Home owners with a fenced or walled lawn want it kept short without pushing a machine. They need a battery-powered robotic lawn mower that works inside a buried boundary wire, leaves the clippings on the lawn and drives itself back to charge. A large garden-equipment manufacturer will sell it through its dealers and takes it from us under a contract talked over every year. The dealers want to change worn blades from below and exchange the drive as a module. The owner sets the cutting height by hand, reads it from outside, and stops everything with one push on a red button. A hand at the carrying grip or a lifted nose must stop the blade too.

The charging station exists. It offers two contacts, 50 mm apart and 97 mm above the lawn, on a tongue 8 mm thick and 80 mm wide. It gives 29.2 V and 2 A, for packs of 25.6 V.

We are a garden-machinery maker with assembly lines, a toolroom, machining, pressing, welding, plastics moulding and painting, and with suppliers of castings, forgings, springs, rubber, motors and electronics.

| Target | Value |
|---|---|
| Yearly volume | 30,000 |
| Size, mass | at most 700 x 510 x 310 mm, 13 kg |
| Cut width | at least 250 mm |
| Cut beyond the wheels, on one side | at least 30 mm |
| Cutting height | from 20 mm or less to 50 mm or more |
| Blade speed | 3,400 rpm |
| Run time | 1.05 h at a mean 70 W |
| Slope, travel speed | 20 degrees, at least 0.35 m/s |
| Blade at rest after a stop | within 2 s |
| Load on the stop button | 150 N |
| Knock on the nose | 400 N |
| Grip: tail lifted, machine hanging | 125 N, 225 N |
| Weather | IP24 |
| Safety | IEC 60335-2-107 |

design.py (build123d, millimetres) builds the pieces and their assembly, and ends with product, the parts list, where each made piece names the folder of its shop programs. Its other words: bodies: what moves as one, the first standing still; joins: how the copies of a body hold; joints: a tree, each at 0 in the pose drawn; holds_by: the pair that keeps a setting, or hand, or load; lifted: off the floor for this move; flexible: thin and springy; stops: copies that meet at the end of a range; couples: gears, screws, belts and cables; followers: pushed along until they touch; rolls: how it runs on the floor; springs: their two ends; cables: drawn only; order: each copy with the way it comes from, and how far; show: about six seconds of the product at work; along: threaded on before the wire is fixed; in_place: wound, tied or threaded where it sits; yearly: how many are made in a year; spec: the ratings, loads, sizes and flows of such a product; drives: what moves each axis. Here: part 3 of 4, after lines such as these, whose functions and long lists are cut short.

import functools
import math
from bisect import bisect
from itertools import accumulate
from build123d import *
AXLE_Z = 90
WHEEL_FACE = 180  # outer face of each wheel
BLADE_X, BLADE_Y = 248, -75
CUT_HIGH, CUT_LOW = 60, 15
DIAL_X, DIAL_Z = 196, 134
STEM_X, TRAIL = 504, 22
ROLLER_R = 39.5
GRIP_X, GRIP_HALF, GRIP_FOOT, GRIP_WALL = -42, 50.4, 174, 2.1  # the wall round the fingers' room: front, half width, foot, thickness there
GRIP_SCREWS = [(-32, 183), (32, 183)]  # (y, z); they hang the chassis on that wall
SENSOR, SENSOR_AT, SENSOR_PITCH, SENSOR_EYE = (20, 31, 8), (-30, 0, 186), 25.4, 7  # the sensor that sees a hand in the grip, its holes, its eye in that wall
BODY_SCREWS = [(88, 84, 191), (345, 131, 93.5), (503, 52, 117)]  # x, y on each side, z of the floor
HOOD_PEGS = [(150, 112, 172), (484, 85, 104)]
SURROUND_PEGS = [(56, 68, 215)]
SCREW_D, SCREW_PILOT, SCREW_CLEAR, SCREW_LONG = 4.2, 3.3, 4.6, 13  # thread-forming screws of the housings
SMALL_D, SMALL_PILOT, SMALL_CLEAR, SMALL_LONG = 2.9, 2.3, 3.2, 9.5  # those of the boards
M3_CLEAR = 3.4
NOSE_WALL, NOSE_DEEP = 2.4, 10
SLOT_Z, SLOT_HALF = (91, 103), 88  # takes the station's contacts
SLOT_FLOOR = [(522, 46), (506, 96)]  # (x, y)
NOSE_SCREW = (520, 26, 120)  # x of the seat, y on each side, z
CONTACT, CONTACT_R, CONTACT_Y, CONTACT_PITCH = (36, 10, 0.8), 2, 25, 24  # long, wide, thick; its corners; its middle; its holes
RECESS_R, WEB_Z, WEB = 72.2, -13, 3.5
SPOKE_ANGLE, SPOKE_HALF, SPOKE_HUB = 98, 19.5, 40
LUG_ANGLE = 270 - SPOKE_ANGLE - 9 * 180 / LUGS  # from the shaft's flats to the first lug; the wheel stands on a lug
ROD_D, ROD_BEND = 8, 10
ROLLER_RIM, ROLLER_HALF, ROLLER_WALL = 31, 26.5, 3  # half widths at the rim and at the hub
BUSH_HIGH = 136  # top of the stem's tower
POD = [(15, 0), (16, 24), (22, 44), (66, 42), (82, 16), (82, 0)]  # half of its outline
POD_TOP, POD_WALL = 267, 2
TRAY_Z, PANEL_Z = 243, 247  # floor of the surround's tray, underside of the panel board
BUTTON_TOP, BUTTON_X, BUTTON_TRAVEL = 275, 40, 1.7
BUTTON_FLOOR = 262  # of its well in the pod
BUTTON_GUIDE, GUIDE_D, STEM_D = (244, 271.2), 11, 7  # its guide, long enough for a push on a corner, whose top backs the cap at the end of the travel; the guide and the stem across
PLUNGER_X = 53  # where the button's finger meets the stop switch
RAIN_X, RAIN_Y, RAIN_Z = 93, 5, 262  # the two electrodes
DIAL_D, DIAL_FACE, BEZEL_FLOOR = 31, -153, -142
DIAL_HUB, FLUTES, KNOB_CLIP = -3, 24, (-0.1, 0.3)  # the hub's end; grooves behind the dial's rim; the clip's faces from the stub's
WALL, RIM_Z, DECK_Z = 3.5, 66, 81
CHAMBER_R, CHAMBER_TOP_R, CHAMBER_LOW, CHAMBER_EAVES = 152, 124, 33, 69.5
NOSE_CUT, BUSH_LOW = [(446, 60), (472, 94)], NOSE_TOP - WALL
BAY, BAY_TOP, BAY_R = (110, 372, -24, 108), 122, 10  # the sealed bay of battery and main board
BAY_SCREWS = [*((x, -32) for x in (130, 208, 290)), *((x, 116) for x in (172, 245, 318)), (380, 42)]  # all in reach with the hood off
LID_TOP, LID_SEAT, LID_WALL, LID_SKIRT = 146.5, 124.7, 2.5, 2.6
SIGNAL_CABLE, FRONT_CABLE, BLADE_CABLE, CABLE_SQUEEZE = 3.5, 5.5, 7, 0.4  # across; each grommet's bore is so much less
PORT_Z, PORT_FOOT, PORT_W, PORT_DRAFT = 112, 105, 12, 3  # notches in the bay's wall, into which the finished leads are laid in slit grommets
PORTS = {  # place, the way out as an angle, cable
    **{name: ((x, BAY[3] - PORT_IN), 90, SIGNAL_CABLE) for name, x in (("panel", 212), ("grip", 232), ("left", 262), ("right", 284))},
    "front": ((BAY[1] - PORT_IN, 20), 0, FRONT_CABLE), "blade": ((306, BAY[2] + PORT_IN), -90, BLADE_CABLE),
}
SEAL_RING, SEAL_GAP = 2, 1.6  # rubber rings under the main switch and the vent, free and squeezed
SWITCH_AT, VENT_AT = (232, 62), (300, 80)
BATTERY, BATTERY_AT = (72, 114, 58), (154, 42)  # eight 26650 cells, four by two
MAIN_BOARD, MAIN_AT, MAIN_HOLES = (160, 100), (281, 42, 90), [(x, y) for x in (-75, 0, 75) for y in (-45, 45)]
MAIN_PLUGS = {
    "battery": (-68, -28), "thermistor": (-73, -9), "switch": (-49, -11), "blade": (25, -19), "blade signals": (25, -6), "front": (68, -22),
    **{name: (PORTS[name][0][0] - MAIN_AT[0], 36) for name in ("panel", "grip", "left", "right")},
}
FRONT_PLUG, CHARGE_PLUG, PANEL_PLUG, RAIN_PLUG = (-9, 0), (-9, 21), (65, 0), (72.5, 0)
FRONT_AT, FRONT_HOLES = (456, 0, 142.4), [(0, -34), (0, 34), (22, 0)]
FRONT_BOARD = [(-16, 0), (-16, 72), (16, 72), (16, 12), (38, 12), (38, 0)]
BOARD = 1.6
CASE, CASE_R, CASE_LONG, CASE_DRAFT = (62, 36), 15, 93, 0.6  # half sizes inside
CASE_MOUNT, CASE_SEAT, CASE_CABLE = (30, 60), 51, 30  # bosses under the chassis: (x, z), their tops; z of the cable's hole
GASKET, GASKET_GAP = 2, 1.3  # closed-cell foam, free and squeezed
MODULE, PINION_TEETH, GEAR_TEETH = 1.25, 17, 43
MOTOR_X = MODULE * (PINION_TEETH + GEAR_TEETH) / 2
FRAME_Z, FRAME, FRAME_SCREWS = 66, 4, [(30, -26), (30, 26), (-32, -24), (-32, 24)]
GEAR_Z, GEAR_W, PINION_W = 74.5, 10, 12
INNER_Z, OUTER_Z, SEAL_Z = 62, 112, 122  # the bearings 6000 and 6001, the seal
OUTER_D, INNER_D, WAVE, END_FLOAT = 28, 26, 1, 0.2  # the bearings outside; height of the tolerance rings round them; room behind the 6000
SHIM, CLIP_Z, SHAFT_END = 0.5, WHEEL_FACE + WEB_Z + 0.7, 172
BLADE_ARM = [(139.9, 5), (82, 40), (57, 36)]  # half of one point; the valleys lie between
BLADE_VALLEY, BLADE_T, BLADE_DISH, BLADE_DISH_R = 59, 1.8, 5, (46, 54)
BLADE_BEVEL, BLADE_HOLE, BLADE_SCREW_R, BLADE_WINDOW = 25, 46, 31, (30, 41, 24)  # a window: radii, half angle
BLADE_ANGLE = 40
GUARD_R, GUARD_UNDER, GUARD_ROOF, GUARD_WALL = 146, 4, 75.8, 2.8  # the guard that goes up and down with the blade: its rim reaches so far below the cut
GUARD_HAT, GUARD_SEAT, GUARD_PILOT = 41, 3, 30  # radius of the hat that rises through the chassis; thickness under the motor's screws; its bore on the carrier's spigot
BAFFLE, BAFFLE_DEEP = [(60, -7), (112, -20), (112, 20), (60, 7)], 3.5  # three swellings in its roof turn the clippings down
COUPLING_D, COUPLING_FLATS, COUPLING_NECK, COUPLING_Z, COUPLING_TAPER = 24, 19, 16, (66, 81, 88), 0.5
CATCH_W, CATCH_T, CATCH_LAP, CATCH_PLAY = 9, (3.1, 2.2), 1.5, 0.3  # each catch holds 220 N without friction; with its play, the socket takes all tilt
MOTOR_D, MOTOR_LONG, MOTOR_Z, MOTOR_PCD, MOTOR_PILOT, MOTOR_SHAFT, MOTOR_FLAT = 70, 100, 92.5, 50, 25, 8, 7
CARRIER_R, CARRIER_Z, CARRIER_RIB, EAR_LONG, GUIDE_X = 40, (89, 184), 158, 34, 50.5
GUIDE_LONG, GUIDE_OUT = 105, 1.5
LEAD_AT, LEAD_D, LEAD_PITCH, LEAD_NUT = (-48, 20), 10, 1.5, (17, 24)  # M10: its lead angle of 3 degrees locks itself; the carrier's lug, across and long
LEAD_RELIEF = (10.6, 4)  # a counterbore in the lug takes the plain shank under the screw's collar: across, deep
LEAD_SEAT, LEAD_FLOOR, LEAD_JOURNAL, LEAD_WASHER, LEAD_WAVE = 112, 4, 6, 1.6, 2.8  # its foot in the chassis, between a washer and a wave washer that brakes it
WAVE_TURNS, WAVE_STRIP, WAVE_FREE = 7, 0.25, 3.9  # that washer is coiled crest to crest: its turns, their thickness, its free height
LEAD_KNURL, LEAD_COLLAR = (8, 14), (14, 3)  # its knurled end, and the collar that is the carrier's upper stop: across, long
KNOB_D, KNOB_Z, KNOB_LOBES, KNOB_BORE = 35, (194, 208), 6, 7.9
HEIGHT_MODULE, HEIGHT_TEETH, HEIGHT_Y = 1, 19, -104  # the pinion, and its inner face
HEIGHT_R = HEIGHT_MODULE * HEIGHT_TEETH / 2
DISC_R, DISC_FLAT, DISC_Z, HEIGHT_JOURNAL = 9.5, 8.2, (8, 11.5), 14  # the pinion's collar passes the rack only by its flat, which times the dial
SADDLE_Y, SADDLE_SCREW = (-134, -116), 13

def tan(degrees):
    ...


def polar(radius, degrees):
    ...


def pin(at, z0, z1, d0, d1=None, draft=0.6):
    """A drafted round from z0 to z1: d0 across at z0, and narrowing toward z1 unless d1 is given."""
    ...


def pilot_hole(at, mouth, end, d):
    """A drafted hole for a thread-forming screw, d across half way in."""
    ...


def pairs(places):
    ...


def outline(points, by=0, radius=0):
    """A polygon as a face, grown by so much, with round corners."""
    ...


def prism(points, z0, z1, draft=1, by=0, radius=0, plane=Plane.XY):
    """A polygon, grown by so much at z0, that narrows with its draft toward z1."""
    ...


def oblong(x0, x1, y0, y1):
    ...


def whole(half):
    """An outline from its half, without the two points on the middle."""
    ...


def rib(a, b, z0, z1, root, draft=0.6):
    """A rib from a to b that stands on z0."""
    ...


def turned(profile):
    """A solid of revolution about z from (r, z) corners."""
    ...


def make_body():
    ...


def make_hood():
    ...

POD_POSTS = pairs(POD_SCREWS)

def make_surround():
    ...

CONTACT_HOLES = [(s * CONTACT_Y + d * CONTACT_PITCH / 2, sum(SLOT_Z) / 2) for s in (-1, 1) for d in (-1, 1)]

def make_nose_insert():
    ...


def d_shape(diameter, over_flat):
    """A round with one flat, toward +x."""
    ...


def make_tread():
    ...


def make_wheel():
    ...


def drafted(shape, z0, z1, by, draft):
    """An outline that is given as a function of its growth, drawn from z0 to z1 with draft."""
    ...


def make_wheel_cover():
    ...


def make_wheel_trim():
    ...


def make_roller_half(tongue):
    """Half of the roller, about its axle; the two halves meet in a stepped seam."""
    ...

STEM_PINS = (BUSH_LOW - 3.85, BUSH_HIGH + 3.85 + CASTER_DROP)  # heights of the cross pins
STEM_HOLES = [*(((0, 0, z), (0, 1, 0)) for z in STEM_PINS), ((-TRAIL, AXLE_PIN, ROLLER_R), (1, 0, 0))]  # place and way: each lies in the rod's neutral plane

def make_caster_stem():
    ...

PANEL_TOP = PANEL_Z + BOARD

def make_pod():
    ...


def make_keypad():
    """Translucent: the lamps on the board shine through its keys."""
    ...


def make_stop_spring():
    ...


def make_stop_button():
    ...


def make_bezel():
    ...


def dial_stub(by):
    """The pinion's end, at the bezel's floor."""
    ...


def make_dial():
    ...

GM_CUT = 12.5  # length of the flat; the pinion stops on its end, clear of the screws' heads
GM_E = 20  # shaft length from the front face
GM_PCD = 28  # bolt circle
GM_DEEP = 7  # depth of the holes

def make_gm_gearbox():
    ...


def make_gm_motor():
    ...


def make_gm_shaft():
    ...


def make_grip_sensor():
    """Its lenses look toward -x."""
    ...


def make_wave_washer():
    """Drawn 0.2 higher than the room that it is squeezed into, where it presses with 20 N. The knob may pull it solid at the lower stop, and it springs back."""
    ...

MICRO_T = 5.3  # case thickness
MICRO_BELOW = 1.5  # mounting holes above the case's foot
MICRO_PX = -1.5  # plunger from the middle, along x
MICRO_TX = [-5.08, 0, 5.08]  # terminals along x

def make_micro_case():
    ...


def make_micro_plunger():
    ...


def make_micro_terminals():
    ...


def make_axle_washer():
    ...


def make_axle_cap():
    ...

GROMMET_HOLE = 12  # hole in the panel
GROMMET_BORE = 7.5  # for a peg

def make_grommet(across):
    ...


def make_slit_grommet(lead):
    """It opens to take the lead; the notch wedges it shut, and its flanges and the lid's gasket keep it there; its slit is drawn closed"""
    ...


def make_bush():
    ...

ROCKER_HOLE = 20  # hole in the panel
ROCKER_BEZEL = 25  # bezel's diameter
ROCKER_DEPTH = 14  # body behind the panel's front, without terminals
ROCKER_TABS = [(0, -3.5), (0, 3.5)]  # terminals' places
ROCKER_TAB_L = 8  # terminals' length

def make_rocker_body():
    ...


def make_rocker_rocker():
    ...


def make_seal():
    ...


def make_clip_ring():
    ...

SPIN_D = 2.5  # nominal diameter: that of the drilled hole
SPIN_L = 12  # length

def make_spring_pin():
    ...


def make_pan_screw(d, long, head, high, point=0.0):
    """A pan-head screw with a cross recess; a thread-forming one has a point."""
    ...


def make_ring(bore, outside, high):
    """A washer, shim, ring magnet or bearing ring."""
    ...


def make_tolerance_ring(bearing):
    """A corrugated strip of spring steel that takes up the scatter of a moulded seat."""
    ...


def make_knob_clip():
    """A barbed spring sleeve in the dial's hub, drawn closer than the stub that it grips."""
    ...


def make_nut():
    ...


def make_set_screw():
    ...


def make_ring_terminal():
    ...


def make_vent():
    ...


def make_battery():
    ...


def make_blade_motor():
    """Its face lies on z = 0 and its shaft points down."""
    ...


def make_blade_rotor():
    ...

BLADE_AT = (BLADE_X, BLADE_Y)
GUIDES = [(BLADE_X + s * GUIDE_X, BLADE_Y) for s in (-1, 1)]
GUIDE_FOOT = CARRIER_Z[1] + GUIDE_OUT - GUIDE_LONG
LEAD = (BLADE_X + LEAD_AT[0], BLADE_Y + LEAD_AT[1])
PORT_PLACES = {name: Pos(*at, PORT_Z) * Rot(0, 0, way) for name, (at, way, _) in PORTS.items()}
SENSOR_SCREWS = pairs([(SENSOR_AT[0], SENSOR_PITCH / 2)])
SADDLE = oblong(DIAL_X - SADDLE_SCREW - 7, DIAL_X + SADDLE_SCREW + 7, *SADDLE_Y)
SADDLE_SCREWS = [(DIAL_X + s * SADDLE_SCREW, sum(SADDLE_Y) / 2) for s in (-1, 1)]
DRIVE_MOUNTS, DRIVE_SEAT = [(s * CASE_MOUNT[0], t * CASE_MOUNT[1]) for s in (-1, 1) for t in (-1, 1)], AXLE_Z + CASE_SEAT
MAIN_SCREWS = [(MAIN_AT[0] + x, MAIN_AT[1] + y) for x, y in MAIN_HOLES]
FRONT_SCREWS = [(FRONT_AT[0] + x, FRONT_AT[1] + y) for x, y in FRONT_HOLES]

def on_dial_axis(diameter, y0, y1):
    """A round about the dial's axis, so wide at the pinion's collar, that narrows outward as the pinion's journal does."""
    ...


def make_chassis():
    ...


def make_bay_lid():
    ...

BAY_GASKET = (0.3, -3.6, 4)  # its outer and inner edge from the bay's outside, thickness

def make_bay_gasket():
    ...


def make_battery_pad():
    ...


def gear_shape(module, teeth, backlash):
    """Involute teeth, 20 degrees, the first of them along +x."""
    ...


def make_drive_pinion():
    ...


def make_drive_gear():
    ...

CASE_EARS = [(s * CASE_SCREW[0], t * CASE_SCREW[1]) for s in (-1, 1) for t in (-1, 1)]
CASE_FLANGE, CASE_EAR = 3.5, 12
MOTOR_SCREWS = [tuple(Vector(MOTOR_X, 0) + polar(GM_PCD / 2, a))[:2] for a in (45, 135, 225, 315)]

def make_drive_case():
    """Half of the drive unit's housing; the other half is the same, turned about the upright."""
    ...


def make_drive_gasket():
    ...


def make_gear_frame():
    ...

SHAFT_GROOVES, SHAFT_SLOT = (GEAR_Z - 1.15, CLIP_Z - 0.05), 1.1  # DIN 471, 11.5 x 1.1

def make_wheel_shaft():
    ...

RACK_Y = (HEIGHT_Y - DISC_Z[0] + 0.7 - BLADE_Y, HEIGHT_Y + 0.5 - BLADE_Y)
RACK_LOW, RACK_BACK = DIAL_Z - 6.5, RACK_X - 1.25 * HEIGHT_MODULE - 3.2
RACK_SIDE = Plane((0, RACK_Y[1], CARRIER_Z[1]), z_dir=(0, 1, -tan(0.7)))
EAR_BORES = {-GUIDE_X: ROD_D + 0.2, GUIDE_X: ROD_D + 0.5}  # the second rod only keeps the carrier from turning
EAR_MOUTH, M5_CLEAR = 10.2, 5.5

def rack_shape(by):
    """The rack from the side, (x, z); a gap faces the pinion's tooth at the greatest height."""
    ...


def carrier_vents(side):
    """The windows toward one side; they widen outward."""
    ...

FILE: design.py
def make_motor_carrier():
    low, top = CARRIER_Z
    back, nut, lug = RACK_BACK + 1.6, Vector(LEAD_AT), top - LEAD_NUT[1]
    with BuildPart() as carrier:
        add(pin((0, 0), top, low, 2 * CARRIER_R))
        add(turned([(0, low + 1), (GUARD_PILOT / 2 - 0.05, low + 1), (GUARD_PILOT / 2 - 0.1, low - 2), (GUARD_PILOT / 2 - 0.6, low - 2.5), (0, low - 2.5)]))  # centres the guard
        for s in (-1, 1):
            add(pin((s * GUIDE_X, 0), top, top - EAR_LONG, 14.4))
            add(rib((s * (CARRIER_R - 1.5), 0), (s * (GUIDE_X - 5), 0), top, top - EAR_LONG + 1, 3.4))
        add(pin(LEAD_AT, top, lug, LEAD_NUT[0]))
        add([rib(nut + (p - nut).normalized() * 6, p, top, lug + 1, 3.2) for p in (nut.normalized() * (CARRIER_R - 1.5), Vector(-GUIDE_X, 5))])
        add(rib((-GUIDE_X - 4, -4), (back, -17), top, CARRIER_RIB, 3.2))
        add(rib((back, -16), (back, RACK_Y[1] - 1.5), top, RACK_LOW + 0.3, 3))
        add(Solid.make_loft([Plane.XZ.offset(-y) * Wire.make_polygon(rack_shape(by)) for y, by in ((RACK_Y[1] + 0.5, 0), (RACK_Y[0], 0.15))], ruled=True).split(RACK_SIDE, Keep.BOTTOM))
        add([pin((0, 0), top + 1, MOTOR_Z, 2 * CARRIER_R - 6), *carrier_vents(-1), *carrier_vents(1)], mode=Mode.SUBTRACT)
        for x, bore in EAR_BORES.items():
            with Locations(Plane((x, 0, top - EAR_LONG), z_dir=(0, 0, -1))):
                CounterSinkHole(bore / 2, EAR_MOUTH / 2, EAR_LONG, 90)
        with Locations((*LEAD_AT, top)):
            Hole(LEAD_D / 2, LEAD_NUT[1])  # M10
        add(pin(LEAD_AT, top, top - LEAD_RELIEF[1], LEAD_RELIEF[0], draft=1), mode=Mode.SUBTRACT)
        with Locations(Plane.XY.offset(MOTOR_Z)):
            Hole(MOTOR_PILOT / 2 + 0.05, 7)
            with PolarLocations(MOTOR_PCD / 2, 4, 45):
                Hole(M5_CLEAR / 2, MOTOR_Z - low)
    return carrier.part


def make_blade_guard():
    """Screwed under the carrier, inside the chassis' chamber. It also shields the slide from clippings."""
    foot, seat, roof, wall, R, hat = CUT_HIGH - GUARD_UNDER, CARRIER_Z[0], GUARD_ROOF, GUARD_WALL, GUARD_R, GUARD_HAT
    knee, eaves = CHAMBER_TOP_R - 2, CHAMBER_EAVES - 2.5
    with BuildPart() as guard:
        with BuildSketch(Plane.XZ):
            Polygon(
                (GUARD_PILOT / 2 + 0.1, seat), (hat - 1.5, seat), (hat - 0.3, seat - 1.2), (hat, roof), (knee, roof), (R - 0.2, eaves), (R, foot), (R - 2.4, foot), (R - 2.7, eaves - 2),
                (knee - 0.5, roof - wall), (hat - 1.2, roof - wall), (hat - 2.4, roof - wall + 1.2), (hat - 2.7, seat - GUARD_SEAT), (GUARD_PILOT / 2 + 0.05, seat - GUARD_SEAT), align=None)
        revolve(axis=Axis.Z)
        with PolarLocations(0, 3, 20):
            add(prism(BAFFLE, roof - wall + 0.5, roof - wall - BAFFLE_DEEP, 45, by=4.5, radius=3))
            add(prism(BAFFLE, roof + 0.5, roof - BAFFLE_DEEP, 45, by=3.4, radius=3), mode=Mode.SUBTRACT)
        with Locations(Plane.XY.offset(seat)), PolarLocations(MOTOR_PCD / 2, 4, 45):
            Hole(M5_CLEAR / 2, GUARD_SEAT)
    return guard.part


LEAD_FOOT, LEAD_TOP = LEAD_SEAT - LEAD_FLOOR - LEAD_WAVE, CARRIER_Z[1] + LEAD_COLLAR[1] + LEAD_KNURL[1]
LEAD_SHANK, LEAD_TAP = LEAD_D - 0.65 * LEAD_PITCH, (11, 13)  # the blank on which its thread is rolled; depth of the M3 in its foot, and of its drilled hole
LEAD_THREAD = (LEAD_SEAT + LEAD_WASHER, CARRIER_Z[1] - 2 * LEAD_PITCH)

def lead_screw_profile(thread=LEAD_D):
    """(r, z) from its foot to its top, with so much across its thread."""
    (start, end), stop, (collar, high), knurl = LEAD_THREAD, CARRIER_Z[1], LEAD_COLLAR, LEAD_KNURL[0]
    steps = [
        (0, LEAD_FOOT), (LEAD_JOURNAL - 0.8, LEAD_FOOT), (LEAD_JOURNAL, LEAD_FOOT + 0.4), (LEAD_JOURNAL, start), (thread, start), (thread, end), (LEAD_SHANK, end), (LEAD_SHANK, stop),
        (collar, stop), (collar, stop + high), (knurl, stop + high), (knurl, LEAD_TOP - 0.8), (knurl - 1.6, LEAD_TOP), (0, LEAD_TOP)]
    return [(d / 2, z) for d, z in dict.fromkeys(steps)]


def make_lead_screw():
    """Headed, with a rolled thread; its knurl is drawn plain"""
    tapped, drilled = (LEAD_FOOT + deep for deep in LEAD_TAP)
    with BuildPart() as screw:
        with BuildSketch(Plane.XZ):
            Polygon(*lead_screw_profile(), align=None)
        revolve(axis=Axis.Z)
        add(turned([(0, LEAD_FOOT), (1.5, LEAD_FOOT), (1.5, tapped), (1.25, tapped), (1.25, drilled), (0, drilled + 1.25 / tan(59))]), mode=Mode.SUBTRACT)
    return screw.part


def make_height_knob():
    """Pressed onto the lead screw's knurl, down to its collar."""
    (hem, top), seat, bore = KNOB_Z, LEAD_TOP - LEAD_KNURL[1], KNOB_BORE / 2
    flutes = [polar(KNOB_D / 2 + 3.5, 360 * (k + 0.5) / KNOB_LOBES) for k in range(KNOB_LOBES)]
    with BuildPart() as knob:
        add(pin((0, 0), hem, top, KNOB_D, draft=1))
        add([pin(p, hem, top, 12, draft=-1) for p in flutes], mode=Mode.SUBTRACT)
        chamfer(knob.edges().group_by(Axis.Z)[-1], 0.8)
        add(pin((0, 0), hem, top - 2.5, KNOB_D - 5, draft=1).cut(*(pin(p, hem, top, 17, draft=-1) for p in flutes)), mode=Mode.SUBTRACT)
        add(turned([(bore + 0.4, seat), (6.8, seat), (7.1, top - 2), (0, top - 2), (0, top - 2.5), (bore - 0.8, top - 2.5), (bore - 0.7, LEAD_TOP + 0.5), (bore, LEAD_TOP + 0.5), (bore, seat + 0.4)]))
    return knob.part


GUIDE_KNURL = 22  # length of the knurl that holds it in the chassis; it is drawn plain


def make_guide_rod():
    with BuildPart() as rod:
        Cylinder(ROD_D / 2, GUIDE_LONG, align=(Align.CENTER, Align.CENTER, Align.MIN))
        chamfer(rod.edges().filter_by(GeomType.CIRCLE), 0.5)
    return rod.part


def make_height_pinion():
    """Pinion, collar, journal and the dial's stub in one; its z runs outward along the dial's axis."""
    (z0, z1), neck, end = DISC_Z, HEIGHT_Y - SADDLE_Y[0] + 2, HEIGHT_Y - DIAL_FACE - 2.6
    with BuildPart() as pinion:
        with BuildSketch():
            add(gear_shape(HEIGHT_MODULE, HEIGHT_TEETH, 0.08), rotation=180)
        extrude(amount=z0)
        with BuildSketch(Plane.XY.offset(z0)):
            add(d_shape(2 * DISC_R, DISC_R + DISC_FLAT), rotation=180)
        extrude(amount=z1 - z0)
        add(pin((0, 0), z1, neck, HEIGHT_JOURNAL))
        add(drafted(dial_stub, neck, end, (HEIGHT_Y - BEZEL_FLOOR - neck) * tan(0.6), 0.6))
        chamfer(pinion.edges().group_by(Axis.Z)[-1], 0.5)
        add([pin((0, 0), 0, neck - 2.6, 9.6, draft=1), pin((-0.4, 0), neck - 3, end - 2, 3.2)], mode=Mode.SUBTRACT)
    return pinion.part


def make_bearing_cap():
    """Closes the pinion's seat in the chassis; its hook reaches round the teeth and keeps them beside the rack."""
    clear, face, root = DIAL_X + HEIGHT_R + HEIGHT_MODULE + 0.8, HEIGHT_Y + 0.4, SADDLE_Y[1] - 3
    hook = [(clear, root), (clear + 4.5, root), (clear + 4.5, face + 4.5), (DIAL_X + 3, face + 4.5), (DIAL_X + 3, face), (clear, face)]
    with BuildPart() as cap:
        add(prism(SADDLE, DIAL_Z, DIAL_Z + 3, 2, radius=4))
        add(prism(hook, DIAL_Z, DIAL_Z + 3, 2, radius=1))
        add(on_dial_axis(HEIGHT_JOURNAL + 6, *SADDLE_Y).split(Plane.XY.offset(DIAL_Z + 1)) & prism(SADDLE, DIAL_Z, DIAL_Z + 12, 2, radius=4))
        add(on_dial_axis(HEIGHT_JOURNAL + 0.25, SADDLE_Y[0] - 1, SADDLE_Y[1] + 1), mode=Mode.SUBTRACT)
        add([pin(p, DIAL_Z + 3, DIAL_Z + 12, 8.8, draft=-2) for p in SADDLE_SCREWS], mode=Mode.SUBTRACT)
        with Locations(*((*p, DIAL_Z + 3) for p in SADDLE_SCREWS)):
            Hole(SCREW_CLEAR / 2, 3)
    return cap.part


SET_SCREW_Z, COUPLING_LEAD = 74, (1, 1.7)  # its lead-in, across and along


def coupling_r(z):
    """The radius of its round sides, which taper like the hub's socket."""
    return COUPLING_D / 2 - (COUPLING_Z[1] - z) * tan(COUPLING_TAPER)


def make_coupling():
    low, shoulder, top = COUPLING_Z
    R = COUPLING_D / 2
    with BuildPart() as coupling:
        with BuildSketch(Plane.XZ):
            Polygon((MOTOR_SHAFT / 2, low), (coupling_r(low) - COUPLING_LEAD[0], low), (coupling_r(low + COUPLING_LEAD[1]), low + COUPLING_LEAD[1]), (R, shoulder), (COUPLING_NECK / 2, shoulder), (COUPLING_NECK / 2, top - 0.5), (COUPLING_NECK / 2 - 0.5, top), (MOTOR_SHAFT / 2 + 0.5, top), (MOTOR_SHAFT / 2, top - 0.5), align=None)
        revolve(axis=Axis.Z)
        with Locations(*((0, s * (COUPLING_FLATS / 2 + 5), low) for s in (-1, 1))):
            Box(COUPLING_D, 10, shoulder - low, align=(Align.CENTER, Align.CENTER, Align.MIN), mode=Mode.SUBTRACT)
        with Locations(Plane.YZ.offset(R).shift_origin((R, 0, SET_SCREW_Z))):
            Hole(2.5, R)  # M5, for the set screw on the shaft's flat
    return coupling.part


BLADE_TOP, HUB_BOSS = CUT_HIGH + BLADE_DISH + BLADE_T, 12
HUB_CATCH, HUB_GRIP = COUPLING_Z[1] + CATCH_PLAY, COUPLING_D / 2 + 0.15  # the barbs' undersides, the arms' inner faces
SOCKET_TOP, SOCKET_WALL, SOCKET_PLAY = COUPLING_Z[1] - 1, 2.7, 0.05


def hub_window(side):
    """Lets the mould reach under a barb."""
    ends = ((COUPLING_Z[0] - 4, CATCH_LAP + 2.2, CATCH_W / 2 + 1.1), (HUB_CATCH, CATCH_LAP + 0.6, CATCH_W / 2 + 0.1))  # z, depth from the arm, half width
    return Solid.make_loft([Pos(0, 0, z) * outline(oblong(*sorted((side * (HUB_GRIP - deep), side * (HUB_GRIP + (HUB_CATCH - z) * tan(0.6)))), -half, half)).outer_wire() for z, deep, half in ends], ruled=True)


def hub_socket():
    """A closed ring that fits the coupling's flats and round sides, with a loop behind each catch."""
    seat, top, wall, flat, gap = COUPLING_Z[0], SOCKET_TOP, SOCKET_WALL, COUPLING_FLATS / 2 + SOCKET_PLAY, CATCH_W / 2 + 1.7
    loop, (low, high) = HUB_GRIP + CATCH_T[0] + 2.4, (2 * (coupling_r(z) + SOCKET_PLAY) for z in (seat, top + 1))
    ring = pin((0, 0), seat - 0.5, top, COUPLING_D + 2 * wall + 0.3) & prism(oblong(-20, 20, -flat - wall - 0.3, flat + wall + 0.3), seat - 1, top + 1, 0.6)
    ring = ring.fuse(prism(oblong(-loop, loop, -gap, gap), seat - 0.5, top, 0.6, by=wall + 0.2, radius=1))
    bore = pin((0, 0), seat, top + 1, low, high) & prism(oblong(-20, 20, -flat, flat), seat, top + 2, -0.5)
    return ring.cut(bore, prism(oblong(-loop, loop, -gap, gap), seat, top + 1, -0.6, radius=1))


def make_blade_hub():
    """It pushes onto the coupling; a forked tool spreads its two catches through the blade's windows."""
    seat, catch, grip, R, tip = COUPLING_Z[0], HUB_CATCH, HUB_GRIP, BLADE_HOLE / 2 - 0.1, COUPLING_D / 2 - CATCH_LAP
    with BuildPart() as hub:
        add(turned([(0, seat - 3), (R - 1, seat - 3), (R - 0.05, seat - 2), (R, BLADE_TOP), (R + 4, BLADE_TOP), (R + 3.9, BLADE_TOP + 3), (R - 2.7, BLADE_TOP + 3), (R - 2.8, seat), (0, seat)]))
        add(hub_socket())
        for s in (-1, 1):
            add(prism(oblong(-6, 6, *sorted((s * (R + 1), s * (BLADE_SCREW_R + 5)))), BLADE_TOP, BLADE_TOP + 3, 2, radius=4))
            add(pin((0, s * BLADE_SCREW_R), BLADE_TOP + 1, BLADE_TOP + HUB_BOSS, 8.6))
            add(pilot_hole((0, s * BLADE_SCREW_R), BLADE_TOP - 1, BLADE_TOP + HUB_BOSS + 1, SCREW_PILOT), mode=Mode.SUBTRACT)
            add([rib((t * 4, s * (COUPLING_FLATS / 2 + 2)), (t * 4, s * (R - 1.8)), seat - 0.5, seat + 4, 2) for t in (-1, 1)])
            arm = [(grip - 0.5, seat - 0.5), (grip + CATCH_T[0], seat - 0.5), (grip + CATCH_T[1], catch + 3.5), (grip, catch + 3.5), (tip, catch + 0.7), (tip, catch), (grip - 0.5, catch)]
            add(prism([(s * x, z) for x, z in arm], -CATCH_W, CATCH_W, 0, plane=Plane.XZ) & prism(oblong(-20, 20, -CATCH_W / 2 - 0.15, CATCH_W / 2 + 0.15), seat - 1, catch + 5, 0.6))  # a catch
            add(hub_window(s), mode=Mode.SUBTRACT)
        add(pin((0, 0), seat - 4, seat + 1, MOTOR_SHAFT + 0.15, MOTOR_SHAFT + 0.15), mode=Mode.SUBTRACT)
    return hub.part


def blade_outline():
    """(x, y, corner radius) all round."""
    arm = [*((x, -y) for x, y in BLADE_ARM[::-1]), *BLADE_ARM, polar(BLADE_VALLEY, 60)]
    return [(*tuple(Vector(*p).rotate(Axis.Z, a))[:2], r) for a in (0, 120, 240) for p, r in zip(arm, (8, 4, 2, 2, 4, 8, 30))]


def blade_window(turn):
    inner, outer, half = BLADE_WINDOW
    return [(*polar(r, turn + a), rounding) for r, a, rounding in ((inner, -half, 2), (outer, -half, 2), (outer * 1.09, 0, 35), (outer, half, 2), (inner, half, 2), (inner * 1.09, 0, 24))]


def rounded_face(corners):
    face = Face(Wire.make_polygon([p[:2] for p in corners]))
    for radius in {p[2] for p in corners} - {0}:
        face = face.fillet_2d(radius, [v for v in face.vertices() if any(p[2] == radius and (Vector(v) - p[:2]).length < 1e-5 for p in corners)])
    return face


def blade_dish(lift):
    """The blade's section from the middle outward, (r, z): its underside, or so much higher."""
    lean = math.atan2(BLADE_DISH, BLADE_DISH_R[1] - BLADE_DISH_R[0])
    shift = lift * math.tan(lean / 2)
    return [(0, BLADE_DISH + lift), (BLADE_DISH_R[0] + shift, BLADE_DISH + lift), (BLADE_DISH_R[1] + shift, lift), (160 + lift, lift)]


def blade_edges():
    """The six cutting edges, run on past the blade, with the metal on their left; a land of 0.3 stays."""
    tip, shoulder = Vector(*BLADE_ARM[0]), Vector(*BLADE_ARM[1])
    way = (shoulder - tip).normalized()
    out = way.cross(Vector(0, 0, 1)) * (0.3 / tan(BLADE_BEVEL))
    a, b = tip - way * 8 + out, shoulder + way * 12 + out
    return [[tuple(p.rotate(Axis.Z, turn))[:2] for p in edge] for turn in (0, 120, 240) for edge in ((a, b), (Vector(b.X, -b.Y), Vector(a.X, -a.Y)))]


def blade_form(lift, to):
    """All that lies between the dish, so much above its underside, and a level."""
    dish = blade_dish(lift)
    section = rounded_face([(*p, r) for p, r in zip([*dish, (dish[-1][0], to), (0, to)], (0, 6 + lift, 8 - lift, 0, 0, 0))])
    return Solid.revolve(Plane.XZ * section, 360, Axis.Z)


def make_blade():
    with BuildPart() as blade:
        add(blade_form(0, 20))
        add(blade_form(BLADE_T, 21), mode=Mode.SUBTRACT)
        with BuildSketch():
            add(rounded_face(blade_outline()))
            add([rounded_face(blade_window(turn)) for turn in (0, 180)], mode=Mode.SUBTRACT)
            Circle(BLADE_HOLE / 2, mode=Mode.SUBTRACT)
            with PolarLocations(BLADE_SCREW_R, 2, 90):
                Circle(SCREW_CLEAR / 2, mode=Mode.SUBTRACT)
        extrude(amount=10, mode=Mode.INTERSECT)
        for a, b in blade_edges():
            way = Vector(*b) - a
            wedge = Plane(a, x_dir=Vector(0, 0, 1).cross(way), z_dir=way) * Face(Wire.make_polygon([(0, 0), (3 / tan(BLADE_BEVEL), 3), (0, 3)]))
            add(Solid.extrude(wedge, way), mode=Mode.SUBTRACT)
    return blade.part


# ---- Charging contact and circuit boards
def make_contact():
    with BuildPart() as contact:
        with BuildSketch():
            RectangleRounded(*CONTACT[:2], CONTACT_R)
            with GridLocations(CONTACT_PITCH, 0, 2, 1):
                Circle(M3_CLEAR / 2, mode=Mode.SUBTRACT)
        extrude(amount=CONTACT[2])
    return contact.part


def board(shape, holes):
    with BuildPart() as plate:
        with BuildSketch():
            add(shape)
            with Locations(*holes):
                Circle(SMALL_CLEAR / 2, mode=Mode.SUBTRACT)
        extrude(amount=BOARD)
    return plate.part


def make_main_board():
    offsets = {"battery": pairs([(3.2, 8)]), "blade": [(s * 6.2, -3.2) for s in (-1, 1)]}  # pegs of the two Mega-Fit headers
    pegs = [Pos(Vector(MAIN_PLUGS[name]) + p) * Face(Wire.make_circle(1.5)) for name, places in offsets.items() for p in places]
    return board(outline(oblong(-MAIN_BOARD[0] / 2, MAIN_BOARD[0] / 2, -MAIN_BOARD[1] / 2, MAIN_BOARD[1] / 2), radius=3) - pegs, MAIN_HOLES)


def make_front_board():
    return board(outline(whole(FRONT_BOARD), radius=3), FRONT_HOLES)


SWITCH_HOLE, GUIDE_HOLE = 1.5, GUIDE_D + 1


def make_panel_board():
    shape = outline(whole(POD), -POD_WALL - 0.4, 6) - [Pos(PLUNGER_X, MICRO_PX - x) * Face(Wire.make_circle(SWITCH_HOLE / 2)) for x in MICRO_TX]
    shape -= Pos(BUTTON_X, 0) * Face(Wire.make_circle(GUIDE_HOLE / 2))
    return board(shape, POD_POSTS)


# ---- Places
UP, DOWN = Rot(0, 0, 0), Rot(180, 0, 0)
HALVES = [Pos(0, 0, AXLE_Z) * Rot(0, 0, turn) * Rot(90, 0, 0) for turn in (0, 180)]  # right, left
SHAFTS = [half * Rot(0, 0, SPOKE_ANGLE) for half in HALVES]
WHEELS = [shaft * Pos(0, 0, WHEEL_FACE) for shaft in SHAFTS]
MOTORS = [half * Pos(MOTOR_X, 0, FRAME_Z) * Rot(0, 0, 180) for half in HALVES]
MOTOR_SHAFTS = [half * Pos(MOTOR_X, 0, FRAME_Z) * Rot(0, 0, -SPOKE_ANGLE * GEAR_TEETH / PINION_TEETH) for half in HALVES]
CARRIER = Pos(*BLADE_AT)
SPINDLE = CARRIER * Rot(0, 0, BLADE_ANGLE)
DIAL = Pos(DIAL_X, BEZEL_FLOOR, DIAL_Z) * Rot(90, 0, 0)
STEM = Pos(STEM_X, 0, 0)
ROLLER = Pos(STEM_X - TRAIL, 0, ROLLER_R) * Rot(-90, 0, 0)  # its z points to the left
FORWARD = Rot(0, 90, 0)  # z along x
SLOT_X = SLOT_FLOOR[0][0]
RAIN = [Pos(RAIN_X, s * RAIN_Y, RAIN_Z) for s in (-1, 1)]
CONTACT_SCREWS = [Pos(SLOT_X, y, z) * FORWARD for y, z in CONTACT_HOLES]
STOP_SWITCH = Pos(PLUNGER_X + MICRO_T / 2, MICRO_PX, PANEL_TOP + MICRO_BELOW) * Rot(0, 0, -90) * Rot(90, 0, 0)
MAGNET_SEAT = STEM_PINS[1] + SPIN_D / 2 + 1.6  # on a washer that lies on the upper pin
CASE_TOP = CASE[1] + 3 - CASE_CABLE * tan(CASE_DRAFT)

if __name__ == "__main__":
    screw, board_screw = make_pan_screw(SCREW_D, SCREW_LONG, 8, 3.49, 3.36), make_pan_screw(SMALL_D, SMALL_LONG, 5.5, 2.41, 2.32)
    pod_screw, m3_screw, m5_screw = make_pan_screw(SMALL_D, 16, 5.5, 2.41, 2.32), make_pan_screw(3, 10, 5.6, 2.4), make_pan_screw(5, 16, 9.5, 3.7)
    wheel, tread, wheel_cover, wheel_trim, shaft, gear, pinion = make_wheel(), make_tread(), make_wheel_cover(), make_wheel_trim(), make_wheel_shaft(), make_drive_gear(), make_drive_pinion()
    case, frame, gearbox, motor, motor_shaft = make_drive_case(), make_gear_frame(), make_gm_gearbox(), make_gm_motor(), make_gm_shaft()
    outer_race, outer_cone, inner_race, inner_cone = make_ring(17.5, OUTER_D, 8), make_ring(12, 17.1, 8), make_ring(15.5, INNER_D, 8), make_ring(10, 15.1, 8)
    seal, clip, shim, washer, nut, terminal = make_seal(), make_clip_ring(), make_ring(12.1, 18, SHIM), make_ring(8.4, 16, 1.6), make_nut(), make_ring_terminal()
    outer_wave, inner_wave, large_washer = make_tolerance_ring(OUTER_D), make_tolerance_ring(INNER_D), make_ring(3.2, 9, 0.8)
    grommet, cable_grommet, slit_grommet = make_grommet(GROMMET_BORE), make_grommet(SIGNAL_CABLE - CABLE_SQUEEZE), make_slit_grommet(SIGNAL_CABLE)
    bush, spring_pin, rod, cap, contact = make_bush(), make_spring_pin(), make_guide_rod(), make_axle_cap().fuse(make_axle_washer()), make_contact()
    assembly = Compound(children=[
        Location() * make_chassis(),  # Chassis-1
        Location() * make_body(),  # Body-1
        Location() * make_hood(),  # Hood-1
        Location() * make_surround(),  # Panel surround-1
        Location() * make_nose_insert(),  # Nose insert-1
        *[Pos(*p) * screw for p in pairs(BODY_SCREWS)],  # Housing screw
        *[Pos(*p, LID_SEAT + LID_WALL) * screw for p in BAY_SCREWS],  # Housing screw
        *[Pos(*p, DRIVE_SEAT + 3) * screw for p in DRIVE_MOUNTS],  # Housing screw
        *[half * Pos(*p, CASE_FLANGE) * screw for half in HALVES for p in CASE_EARS[2:]],  # Housing screw
        *[half * Pos(*p, FRAME_Z) * DOWN * screw for half in HALVES for p in FRAME_SCREWS],  # Housing screw
        *[Pos(*p, DIAL_Z + 3) * screw for p in SADDLE_SCREWS],  # Housing screw
        *[Pos(x - 2.8, y, z) * FORWARD * DOWN * screw for x, y, z in pairs([NOSE_SCREW])],  # Housing screw
        *[SPINDLE * Pos(0, s * BLADE_SCREW_R, CUT_HIGH + BLADE_DISH) * DOWN * screw for s in (-1, 1)],  # Housing screw
        *[Pos(GRIP_X - GRIP_WALL - 0.15, *p) * FORWARD * DOWN * screw for p in GRIP_SCREWS],  # Housing screw
        *[Pos(*p) * grommet for p in pairs(HOOD_PEGS + SURROUND_PEGS)],  # Grommet
        *[PORT_PLACES[name] * slit_grommet for name in ("panel", "grip", "left", "right")],  # Slit grommet
        PORT_PLACES["front"] * make_slit_grommet(FRONT_CABLE),  # Front lead grommet-1
        PORT_PLACES["blade"] * make_slit_grommet(BLADE_CABLE),  # Blade lead grommet-1
        *[half * Pos(0, CASE_TOP, CASE_CABLE) * Rot(-90 + CASE_DRAFT, 0, 0) * cable_grommet for half in HALVES],  # Cable grommet
        *[half * case for half in HALVES],  # Drive case
        HALVES[0] * Pos(0, 0, -GASKET / 2) * make_drive_gasket(),  # Drive gasket-1
        *[half * frame for half in HALVES],  # Gear frame
        *[place * gearbox for place in MOTORS],  # Drive gearbox
        *[place * motor for place in MOTORS],  # Drive motor
        *[place * motor_shaft for place in MOTOR_SHAFTS],  # Drive motor shaft
        *[place * Pos(0, 0, GM_E - GM_CUT) * pinion for place in MOTOR_SHAFTS],  # Drive pinion
        *[half * Pos(*p, FRAME_Z + FRAME) * m3_screw for half in HALVES for p in MOTOR_SCREWS],  # Gearbox screw, thread lock
        *[place * shaft for place in SHAFTS],  # Wheel shaft
        *[place * Pos(0, 0, GEAR_Z) * gear for place in SHAFTS],  # Drive gear
        *[place * Pos(0, 0, z + 0.05) * Rot(0, 0, 90) * clip for place in SHAFTS for z in SHAFT_GROOVES],  # Circlip
        *[half * Pos(0, 0, OUTER_Z) * outer_race for half in HALVES],  # Wheel bearing outer ring
        *[half * Pos(0, 0, OUTER_Z) * outer_cone for half in HALVES],  # Wheel bearing inner ring
        *[half * Pos(0, 0, INNER_Z) * inner_race for half in HALVES],  # Frame bearing outer ring
        *[half * Pos(0, 0, INNER_Z) * inner_cone for half in HALVES],  # Frame bearing inner ring
        *[half * Pos(0, 0, OUTER_Z) * outer_wave for half in HALVES],  # Case tolerance ring
        *[half * Pos(0, 0, INNER_Z) * inner_wave for half in HALVES],  # Frame tolerance ring
        *[half * Pos(0, 0, SEAL_Z + 7) * DOWN * seal for half in HALVES],  # Shaft seal
        *[place * wheel for place in WHEELS],  # Wheel
        *[place * Rot(0, 0, LUG_ANGLE) * tread for place in WHEELS],  # Tread
        *[place * Pos(0, 0, WEB_Z) * shim for place in WHEELS],  # Wheel shim
        *[place * wheel_cover for place in WHEELS],  # Wheel cover
        *[place * wheel_trim for place in WHEELS],  # Wheel trim
        *[Pos(*p, GUIDE_FOOT) * rod for p in GUIDES],  # Guide rod
        Pos(*LEAD) * make_lead_screw(),  # Lead screw-1
        Pos(*LEAD) * make_height_knob(),  # Height knob-1
        Pos(*LEAD, LEAD_SEAT) * make_ring(6.4, 12, LEAD_WASHER),  # Thrust washer-1
        Pos(*LEAD, LEAD_FOOT) * make_wave_washer(),  # Wave washer-1
        Pos(*LEAD, LEAD_FOOT - 0.8) * large_washer,  # Foot washer-1
        Pos(*LEAD, LEAD_FOOT - 0.8) * DOWN * m3_screw,  # Foot screw, thread lock-1
        CARRIER * make_motor_carrier(),  # Motor carrier-1
        CARRIER * make_blade_guard(),  # Blade guard-1
        CARRIER * Pos(0, 0, MOTOR_Z) * make_blade_motor(),  # Blade motor-1
        SPINDLE * Pos(0, 0, MOTOR_Z) * make_blade_rotor(),  # Blade motor rotor-1
        *[CARRIER * Pos(*polar(MOTOR_PCD / 2, a), CARRIER_Z[0] - GUARD_SEAT) * DOWN * m5_screw for a in (45, 135, 225, 315)],  # Motor screw, thread lock
        SPINDLE * make_coupling(),  # Coupling-1
        SPINDLE * Pos(MOTOR_FLAT - MOTOR_SHAFT / 2 + 6, 0, SET_SCREW_Z) * FORWARD * make_set_screw(),  # Set screw, thread lock-1
        SPINDLE * make_blade_hub(),  # Blade hub-1
        SPINDLE * Pos(0, 0, CUT_HIGH) * make_blade(),  # Blade-1
        Pos(DIAL_X, HEIGHT_Y, DIAL_Z) * Rot(90, 0, 0) * make_height_pinion(),  # Height pinion-1
        Location() * make_bearing_cap(),  # Bearing cap-1
        DIAL * make_bezel(),  # Dial bezel-1
        DIAL * make_dial(),  # Height dial-1
        DIAL * Pos(0, 0, DIAL_HUB) * make_knob_clip(),  # Knob clip-1
        Pos(STEM_X, 0, BUSH_LOW) * DOWN * bush,  # Caster bush-1
        Pos(STEM_X, 0, BUSH_HIGH) * bush,  # Caster bush-2
        STEM * make_caster_stem(),  # Caster stem-1
        *[STEM * Plane(p, z_dir=way).location * Pos(0, 0, SPIN_L / 2) * spring_pin for p, way in STEM_HOLES],  # Spring pin
        *[STEM * Pos(0, 0, z) * washer for z in (BUSH_LOW - 2.6, BUSH_HIGH + 1)],  # Caster washer
        *[ROLLER * Pos(0, 0, z) * washer for z in (ROLLER_HALF + 0.3, -ROLLER_HALF - 1.9)],  # Caster washer
        STEM * Pos(0, 0, MAGNET_SEAT - 1.6) * washer,  # Caster washer-5
        STEM * Pos(0, 0, MAGNET_SEAT) * make_ring(8.05, 14, 4),  # Lift magnet-1
        ROLLER * DOWN * make_roller_half(True),  # Roller inner half-1
        ROLLER * make_roller_half(False),  # Roller outer half-1
        ROLLER * Pos(0, 0, ROLLER_HALF + 1.9) * cap,  # Axle cap-1
        Pos(*BATTERY_AT, DECK_Z) * make_battery(),  # Battery-1
        Pos(*BATTERY_AT, DECK_Z + BATTERY[2]) * make_battery_pad(),  # Battery pad-1
        Pos(*MAIN_AT) * make_main_board(),  # Main board-1
        Pos(*FRONT_AT) * make_front_board(),  # Front board-1
        *[Pos(*p, MAIN_AT[2] + BOARD) * board_screw for p in MAIN_SCREWS],  # Board screw
        *[Pos(*p, FRONT_AT[2] + BOARD) * board_screw for p in FRONT_SCREWS],  # Board screw
        Pos(*SENSOR_AT) * make_grip_sensor(),  # Grip sensor-1
        *[Pos(*p, SENSOR_AT[2] + SENSOR[2]) * pod_screw for p in SENSOR_SCREWS],  # Sensor screw
        Location() * make_bay_lid(),  # Bay lid-1
        Pos(0, 0, LID_SEAT - BAY_GASKET[2]) * make_bay_gasket(),  # Bay gasket-1
        Pos(*SWITCH_AT, LID_TOP + SEAL_GAP) * make_rocker_body(),  # Main switch-1
        Pos(*SWITCH_AT, LID_TOP + SEAL_GAP) * make_rocker_rocker(),  # Main switch rocker-1
        Pos(*SWITCH_AT, LID_TOP) * make_ring(ROCKER_HOLE, ROCKER_BEZEL, SEAL_RING),  # Switch seal-1
        Pos(*VENT_AT, LID_TOP) * make_ring(GROMMET_HOLE, 17, SEAL_RING),  # Vent seal-1
        Pos(*VENT_AT, LID_TOP) * make_vent(),  # Vent plug-1
        Location() * make_pod(),  # Control pod-1
        Location() * make_keypad(),  # Keypad-1
        Location() * make_stop_button(),  # Stop button-1
        Pos(BUTTON_X, 0, BUTTON_FLOOR) * make_stop_spring(),  # Stop spring-1
        Pos(BUTTON_X, 0, BUTTON_GUIDE[0] - 0.8) * large_washer,  # Button washer-1
        Pos(BUTTON_X, 0, BUTTON_GUIDE[0] - 0.8) * DOWN * board_screw,  # Board screw-10
        Pos(0, 0, PANEL_Z) * make_panel_board(),  # Panel board-1
        STOP_SWITCH * make_micro_case(),  # Stop switch-1
        STOP_SWITCH * make_micro_terminals(),  # Stop switch terminals-1
        STOP_SWITCH * make_micro_plunger(),  # Stop switch plunger-1
        *[Pos(*p, TRAY_Z - 2.2) * DOWN * pod_screw for p in POD_POSTS],  # Pod screw
        *[place * m3_screw for place in RAIN],  # M3 screw
        *[place * Pos(0, 0, -2.2) * DOWN * terminal for place in RAIN],  # Ring terminal
        *[place * Pos(0, 0, -2.8) * DOWN * nut for place in RAIN],  # M3 lock nut
        *[Pos(SLOT_X, s * CONTACT_Y, sum(SLOT_Z) / 2) * FORWARD * Rot(0, 0, 90) * contact for s in (-1, 1)],  # Charging contact
        *[place * Pos(0, 0, CONTACT[2]) * m3_screw for place in CONTACT_SCREWS],  # M3 screw
        *[place * Pos(0, 0, -NOSE_WALL) * Rot(0, 0, 180) * DOWN * terminal for place in CONTACT_SCREWS[1:3]],  # Ring terminal
        *[place * Pos(0, 0, -NOSE_WALL - 0.6 * (k in (1, 2))) * DOWN * nut for k, place in enumerate(CONTACT_SCREWS)],  # M3 lock nut
    ])


def copies(name, *numbers):
    return [f"{name}-{n}" for n in numbers]


def made(name, material, finish, **more):
    return {name: {"folder": name.lower().replace(" ", "_"), "material": material, "finish": finish, **more}}


def bought(name, what, material, finish, grams, **more):
    return {name: {"bought": what, "material": material, "finish": finish, "grams": grams, **more}}

def tapped(d, pitch, places, deep):
    return [{"male": False, "d": d, "pitch": pitch, "from": [*p, 0], "to": [*p, deep]} for p in places]


def put(names, way, travel, **more):
    return {"put": [names] if isinstance(names, str) else names, "from": way, "travel": travel, **more}


def group(name, first, *steps):
    return {"group": name, "steps": [{"put": [first] if isinstance(first, str) else first}, *steps]}


def cable(d, finish, *corners):
    """Straight runs, rounded to 3.5 diameters at the corners. Each is (x, y, z), with the body that carries it first unless that is the frame."""
    bodies, spots, radius = [p[0] if len(p) > 3 else "frame" for p in corners], [Vector(*p[-3:]) for p in corners], 3.5 * d
    ways = [(q - p).normalized() for p, q in zip(spots, spots[1:])]
    through = [(bodies[0], spots[0], ways[0])]
    for body, p, a, b in zip(bodies[1:], spots[1:], ways, ways[1:]):
        run = radius * tan(a.get_angle(b) / 2)
        through += [(body, p - a * run, a), (body, p + (b - a).normalized() * (math.hypot(radius, run) - radius), (a + b).normalized()), (body, p + b * run, b)]
    through.append((bodies[-1], spots[-1], ways[-1]))
    return {"d": d, "finish": finish, "through": [[body, [round(v, 2) for v in p], [round(v, 3) for v in way]] for body, p, way in through]}


def plug(name, z, aside=(0, 0)):
    """A plug's pad on the main board, and the point straight above it at this height."""
    x, y = (sum(parts) for parts in zip(MAIN_AT, MAIN_PLUGS[name], aside))
    return [(x, y, MAIN_AT[2] + BOARD), (x, y, z)]


def to_the_tail(name):
    """Out of the bay's left wall, back along it and up behind it onto the tail box: the lid lifts off between the leads."""
    lane = list(PORTS).index(name)
    y = BAY[3] + 16 + 4 * lane
    return [*plug(name, PORT_Z), (PORTS[name][0][0], y, PORT_Z), (150, y, PORT_Z), (103, y - 4, 124 + 2 * lane), (103, 38 + 2.5 * lane, 191 + 3 * lane)]


def drive_cable(name, s):
    """Down through the tail box into the drive unit, and round to the plug on the motor's tail."""
    inside = [(s * x, s * y, AXLE_Z + 7) for x, y in ((12, 36), (12, 60), (MOTOR_X, 60), (MOTOR_X, 45))]
    return cable(SIGNAL_CABLE, "black rubber", *to_the_tail(name), (65, 41 + 3 * s, 202), (0, s * CASE_CABLE, 204), (0, s * CASE_CABLE, 113), *inside)


def blade_leads():
    """An arch over the motor takes up the stroke. The sheath ends inside the bay, where the cores part for their two plugs."""
    x, y, top = PORTS["blade"][0][0], BLADE_Y + 23, MOTOR_Z + MOTOR_LONG + 4
    end = (x, BAY[2] + 10, PORT_Z)
    return [
        cable(BLADE_CABLE, "black rubber", end, (x, y, PORT_Z), ("carrier", x, y, top + 25), ("carrier", BLADE_X, y, top + 25), ("carrier", BLADE_X, y, top)),
        *(cable(2.6, colour, *plug("blade", 128 + 2 * s, (0, s * PIN_HALF)), (x + 2 * s, 3, 128 + 2 * s), (x + 1.4 * s, -5, PORT_Z), end) for s, colour in POLES),
        cable(2.4, "grey plastic", *plug("blade signals", 135), (x, 3, 135), (x, -6, PORT_Z), end),
    ]


def battery_lead(colour, x, y):
    pad, corner = plug("battery", 127 + x, (x, y))
    return cable(3, colour, pad, corner, (BATTERY_AT[0] + BATTERY[0] / 2, *corner[1:]))


def switch_lead(s, colour):
    """Its loop lies in the bay, and lets the lid be lifted and laid aside."""
    x, y = SWITCH_AT[0], SWITCH_AT[1] + s * ROCKER_TABS[1][1]
    return cable(1.6, colour, *plug("switch", 128 - s, (s * 1.25, 0)), (292, 46, 128 - s), (292, y, 118), (x, y, 116), (x, y, LID_TOP + SEAL_GAP - ROCKER_DEPTH - ROCKER_TAB_L))


def charging_lead(s, colour):
    """It stays with the body, and is plugged into the front board from above when the body is on."""
    x, y = FRONT_AT[0] + CHARGE_PLUG[0], CHARGE_PLUG[1] + s * 2
    end = (SLOT_X - NOSE_WALL - 1.5, s * (CONTACT_Y - CONTACT_PITCH / 2))
    return cable(2.2, colour, (x, y, FRONT_AT[2] + BOARD), (x, y, 176), (470, 8 + s * 18, 176), (500, s * 24, 141), (*end, 122), (*end, 107))


def rain_lead(s):
    x, y = RAIN_X + 10, s * RAIN_Y
    return cable(1.3, "yellow plastic", (x, y, RAIN_Z - 3.7), (x + 9, y, RAIN_Z - 3.9), (x + 9, y, 228), (RAIN_PLUG[0], s, 228), (RAIN_PLUG[0], s, PANEL_Z))


POLES, PIN_HALF = ((1, "red plastic"), (-1, "black plastic")), 2.85  # half the pitch of the Mega-Fit plugs
ABOVE, BELOW, AHEAD, BEHIND, LEFT, RIGHT = [0, 0, 1], [0, 0, -1], [1, 0, 0], [-1, 0, 0], [0, 1, 0], [0, -1, 0]
GRAPHITE, BLACK = "#3b3a3d plastic", "#19191b plastic"
GEAR_MOTOR = "planetary gear motor 36 mm, 24 V, 110 rpm, 1.5 N m, encoder, output shaft in two ball bearings for 300 N radial at 14 mm"
BLADE_MOTOR = "brushed DC motor 70 x 100, 24 V, 200 W, 3400 rpm, 0.56 N m, sealed ball bearings, Hall speed encoder, winding thermistor, suppression capacitors"
WHEEL_BEARING, FRAME_BEARING = "ball bearing 6001-2RS, 12 x 28 x 8", "ball bearing 6000-2RS, 10 x 26 x 8"
MICROSWITCH = "sealed subminiature microswitch 13.3 x 6.5 x 5.3, IP67, long-stroke pin plunger, gold contacts, 0.1 A 24 V, PCB"
ROCKER = "sealed round rocker switch IP65, hole 20, on-off, 10 A 250 V"
BAY_GROMMETS = [*copies("Slit grommet", 1, 2, 3, 4), "Front lead grommet-1", "Blade lead grommet-1"]
SIDES = (("right", 1, RIGHT, LEFT), ("left", 2, LEFT, RIGHT))  # name, number, outward, inward


def drive_half(side, n, out, into):
    return [
        group(f"{side} shaft", f"Wheel shaft-{n}", put(f"Drive gear-{n}", into, 30), put(f"Circlip-{2 * n - 1}", into, 20)),
        group(f"{side} frame", f"Gear frame-{n}", put(f"Frame tolerance ring-{n}", out, 20), put([f"Frame bearing outer ring-{n}", f"Frame bearing inner ring-{n}"], out, 20),
              put([f"Drive gearbox-{n}", f"Drive motor-{n}", f"Drive motor shaft-{n}"], into, 30), put(copies("Gearbox screw, thread lock", *range(4 * n - 3, 4 * n + 1)), out, 30), put(f"Drive pinion-{n}", out, 25)),
        group(f"{side} half", f"Drive case-{n}", put(f"Cable grommet-{n}", ABOVE, 15), put(f"Case tolerance ring-{n}", into, 130),
              put([f"Wheel bearing outer ring-{n}", f"Wheel bearing inner ring-{n}"], into, 130), put(f"@{side} shaft", into, 185),
              put(f"Shaft seal-{n}", out, 60),  # over a thin mounting sleeve, which covers the groove and the flats as far as the shaft's neck
              put(f"@{side} frame", into, 100), put(copies("Housing screw", *range(18 + 4 * n, 22 + 4 * n)), into, 135)),
    ]


product = {
    "name": "Robotic lawn mower",
    "yearly": 30000,
    "pieces": {
        **made("Chassis", "PP-GF30", BLACK),
        **made("Body", "PP", GRAPHITE),
        **made("Hood", "ASA", "#14583a plastic"),
        **made("Panel surround", "PC", "#2b2628 plastic"),
        **made("Nose insert", "ASA", GRAPHITE),
        **made("Drive case", "PA6-GF30", "#2c2c30 plastic"),
        **made("Drive gasket", "foam", "black foam"),
        **made("Gear frame", "PA6-GF30", BLACK),
        **made("Drive pinion", "sintered steel", "steel"),
        **made("Drive gear", "sintered steel", "steel"),
        **made("Wheel shaft", "stainless steel 303", "stainless steel"),
        **made("Wheel", "PP", "#2e2d2e plastic"),
        **made("Tread", "TPE", "#34353a rubber"),
        **made("Wheel cover", "ASA", "#2e2d2e plastic"),
        **made("Wheel trim", "ABS", "chrome"),
        **made("Motor carrier", "PA6-GF30", BLACK, threads=[{"male": False, "d": LEAD_D, "pitch": LEAD_PITCH, "from": [*LEAD_AT, CARRIER_Z[1] - LEAD_RELIEF[1]], "to": [*LEAD_AT, CARRIER_Z[1] - LEAD_NUT[1]]}]),
        **made("Blade guard", "PP-GF30", BLACK),
        **made("Coupling", "stainless steel 303", "stainless steel", threads=[{"male": False, "d": 5, "pitch": 0.8, "from": [COUPLING_D / 2, 0, SET_SCREW_Z], "to": [MOTOR_SHAFT / 2, 0, SET_SCREW_Z]}]),
        **made("Blade hub", "acetal (POM)", "#4a4a4e plastic"),
        **made("Blade", "steel C45", "zinc steel"),
        **made("Guide rod", "stainless steel 303", "stainless steel"),
        **made("Lead screw", "stainless steel 304", "stainless steel", threads=[
            {"male": True, "d": LEAD_D, "pitch": LEAD_PITCH, "from": [0, 0, LEAD_THREAD[0]], "to": [0, 0, LEAD_THREAD[1]]},
            {"male": False, "d": 3, "pitch": 0.5, "from": [0, 0, LEAD_FOOT], "to": [0, 0, LEAD_FOOT + LEAD_TAP[0]]}]),
        **made("Height knob", "PA6", "#4a4a4e plastic"),
        **made("Height pinion", "acetal (POM)", "white plastic"),
        **made("Bearing cap", "PA6-GF30", BLACK),
        **made("Dial bezel", "ASA", BLACK),
        **made("Height dial", "ASA", "#232325 plastic"),
        **made("Caster stem", "stainless steel 304", "stainless steel"),
        **made("Roller inner half", "PA6", BLACK),
        **made("Roller outer half", "PA6", BLACK),
        **made("Battery pad", "foam", "dark grey foam"),
        **made("Bay lid", "PP-GF30", BLACK),
        **made("Bay gasket", "foam", "black foam"),
        **made("Control pod", "ASA", "#3a3b40 plastic"),
        **made("Keypad", "silicone", "#55575e rubber"),
        **made("Stop button", "ASA", "#d8321e plastic"),
        **made("Stop spring", "stainless steel 304", "stainless steel"),
        **made("Charging contact", "brass C260", "nickel"),
        **made("Main board", "FR4", "green"),
        **made("Front board", "FR4", "green"),
        **made("Panel board", "FR4", "green"),
        **bought("Drive gearbox", GEAR_MOTOR, "steel and zinc", "steel", 181.7, threads=tapped(3, 0.5, [polar(GM_PCD / 2, a) for a in (45, 135, 225, 315)], -GM_DEEP)),
        **bought("Drive motor", GEAR_MOTOR, "zinc steel", "grey zinc steel", 227),
        **bought("Drive motor shaft", GEAR_MOTOR, "steel C45", "steel", 11),
        **bought("Blade motor", BLADE_MOTOR, "zinc steel", "zinc steel", 1300, threads=tapped(5, 0.8, [polar(MOTOR_PCD / 2, a) for a in (45, 135, 225, 315)], 10)),
        **bought("Blade motor rotor", BLADE_MOTOR, "steel", "steel", 560),
        **bought("Battery", "LiFePO4 battery pack 8S 26650, 25.6 V 3.6 Ah, with protection board and thermistor", "plastic", "#2456a8 plastic", 1040),
        **bought("Grip sensor", "diffuse photoelectric sensor 20 x 31 x 8, range 30 mm, 5 V, PNP output on while it sees nothing, IP67", "pbt", "black plastic", 8),
        **bought("Wave washer", f"wave spring washer 6.2 x 9 x {WAVE_STRIP}, 17-7 PH, {WAVE_TURNS} turns crest to crest, {WAVE_FREE} free, 20 N at {LEAD_WAVE}", "stainless spring steel", "stainless steel", 0.46, flexible=True),
        **bought("Main switch", ROCKER, "pa6", "black plastic", 4.1),
        **bought("Main switch rocker", ROCKER, "pc", "red plastic", 1.6),
        **bought("Stop switch", MICROSWITCH, "pbt", "black plastic", 0.45),
        **bought("Stop switch terminals", MICROSWITCH, "brass", "silver-plated", 0.07),
        **bought("Stop switch plunger", MICROSWITCH, "pbt", "red plastic", 0.01),
        **bought("Shaft seal", "rotary shaft seal 12 x 22 x 7, type A, nbr", "rubber", "black rubber", 4.1),
        **bought("Circlip", "shaft circlip DIN 471 12 x 1, groove 11.5 x 1.1", "spring steel", "blackened spring steel", 0.5, flexible=True),
        **bought("Case tolerance ring", "tolerance ring 28 x 8, corrugated, for a bore of 29.9", "stainless spring steel", "stainless steel", 1.8, flexible=True),
        **bought("Frame tolerance ring", "tolerance ring 26 x 8, corrugated, for a bore of 27.9", "stainless spring steel", "stainless steel", 1.7, flexible=True),
        **bought("Knob clip", "barbed knob spring clip for an 8 mm D shaft", "stainless spring steel", "stainless steel", 0.6, flexible=True),
        **bought("Wheel shim", "shim ring DIN 988 12 x 18 x 0.5", "stainless steel", "stainless steel", 0.5),
        **bought("Axle cap", "push-on axle cap 8 mm, domed, steel", "spring steel", "chrome", 1.5, flexible=True),
        **bought("Caster bush", "flanged plain bush 8 x 10 x 10, flange 15, plastic", "filled pa6 with solid lubricant", "dark grey plastic", 0.55),
        **bought("Spring pin", "slotted spring pin ISO 8752 2.5 x 12, stainless", "stainless spring steel", "stainless steel", 0.3, flexible=True),
        **bought("Lift magnet", "ring magnet 14 x 8 x 4, magnetised along its axis", "neodymium", "nickel", 3.1),
        **{name: {"bought": f"push-in rubber grommet with tapered lip, for a 12 mm hole, bore {bore}, 3 mm panel, EPDM", "material": "rubber", "finish": "black rubber", "grams": 1, "flexible": True}
           for name, bore in (("Grommet", GROMMET_BORE), ("Cable grommet", round(SIGNAL_CABLE - CABLE_SQUEEZE, 1)))},
        **{name: {"bought": f"slit lay-in rubber grommet for a 12 mm notch in a 3.2 mm wall, seals a cable of {d} mm, EPDM", "material": "rubber", "finish": "black rubber", "grams": 1.8, "flexible": True}
           for name, d in (("Slit grommet", SIGNAL_CABLE), ("Front lead grommet", FRONT_CABLE), ("Blade lead grommet", BLADE_CABLE))},
        **bought("Vent plug", "snap-in breather vent with membrane, 12 mm hole, IP67", "pa6", "grey plastic", 1.2),
        **bought("Switch seal", "flat sealing ring 20 x 25 x 2, EPDM", "rubber", "black rubber", 0.4),
        **bought("Vent seal", "flat sealing ring 12 x 17 x 2, EPDM", "rubber", "black rubber", 0.3),
        **bought("Ring terminal", "crimp ring terminal M3, tinned", "copper", "tin", 0.5),
        **{name: {"bought": "large washer ISO 7093 M3, stainless", "material": "stainless steel", "finish": "stainless steel", "grams": 0.35} for name in ("Button washer", "Foot washer")},
        **bought("Wheel bearing outer ring", WHEEL_BEARING, "bearing steel", "steel", 13), **bought("Wheel bearing inner ring", WHEEL_BEARING, "bearing steel", "steel", 8),
        **bought("Frame bearing outer ring", FRAME_BEARING, "bearing steel", "steel", 12), **bought("Frame bearing inner ring", FRAME_BEARING, "bearing steel", "steel", 7),
        # The tapping screws have the sharp thread for plastics
        **{name: {"bought": what, "finish": "stainless steel"} for name, what in {
            "Housing screw": "TAPPING 4.2x13", "Board screw": "TAPPING 2.9x9.5", "Pod screw": "TAPPING 2.9x16", "Sensor screw": "TAPPING 2.9x16", "M3 screw": "ISO7045 M3x10",
            "Foot screw, thread lock": "ISO7045 M3x10", "Thrust washer": "ISO7089 M6",
            "Gearbox screw, thread lock": "ISO7045 M3x10", "Motor screw, thread lock": "ISO7045 M5x16", "M3 lock nut": "ISO10511 M3", "Set screw, thread lock": "ISO4026 M5x6", "Caster washer": "ISO7089 M8"}.items()},
    },
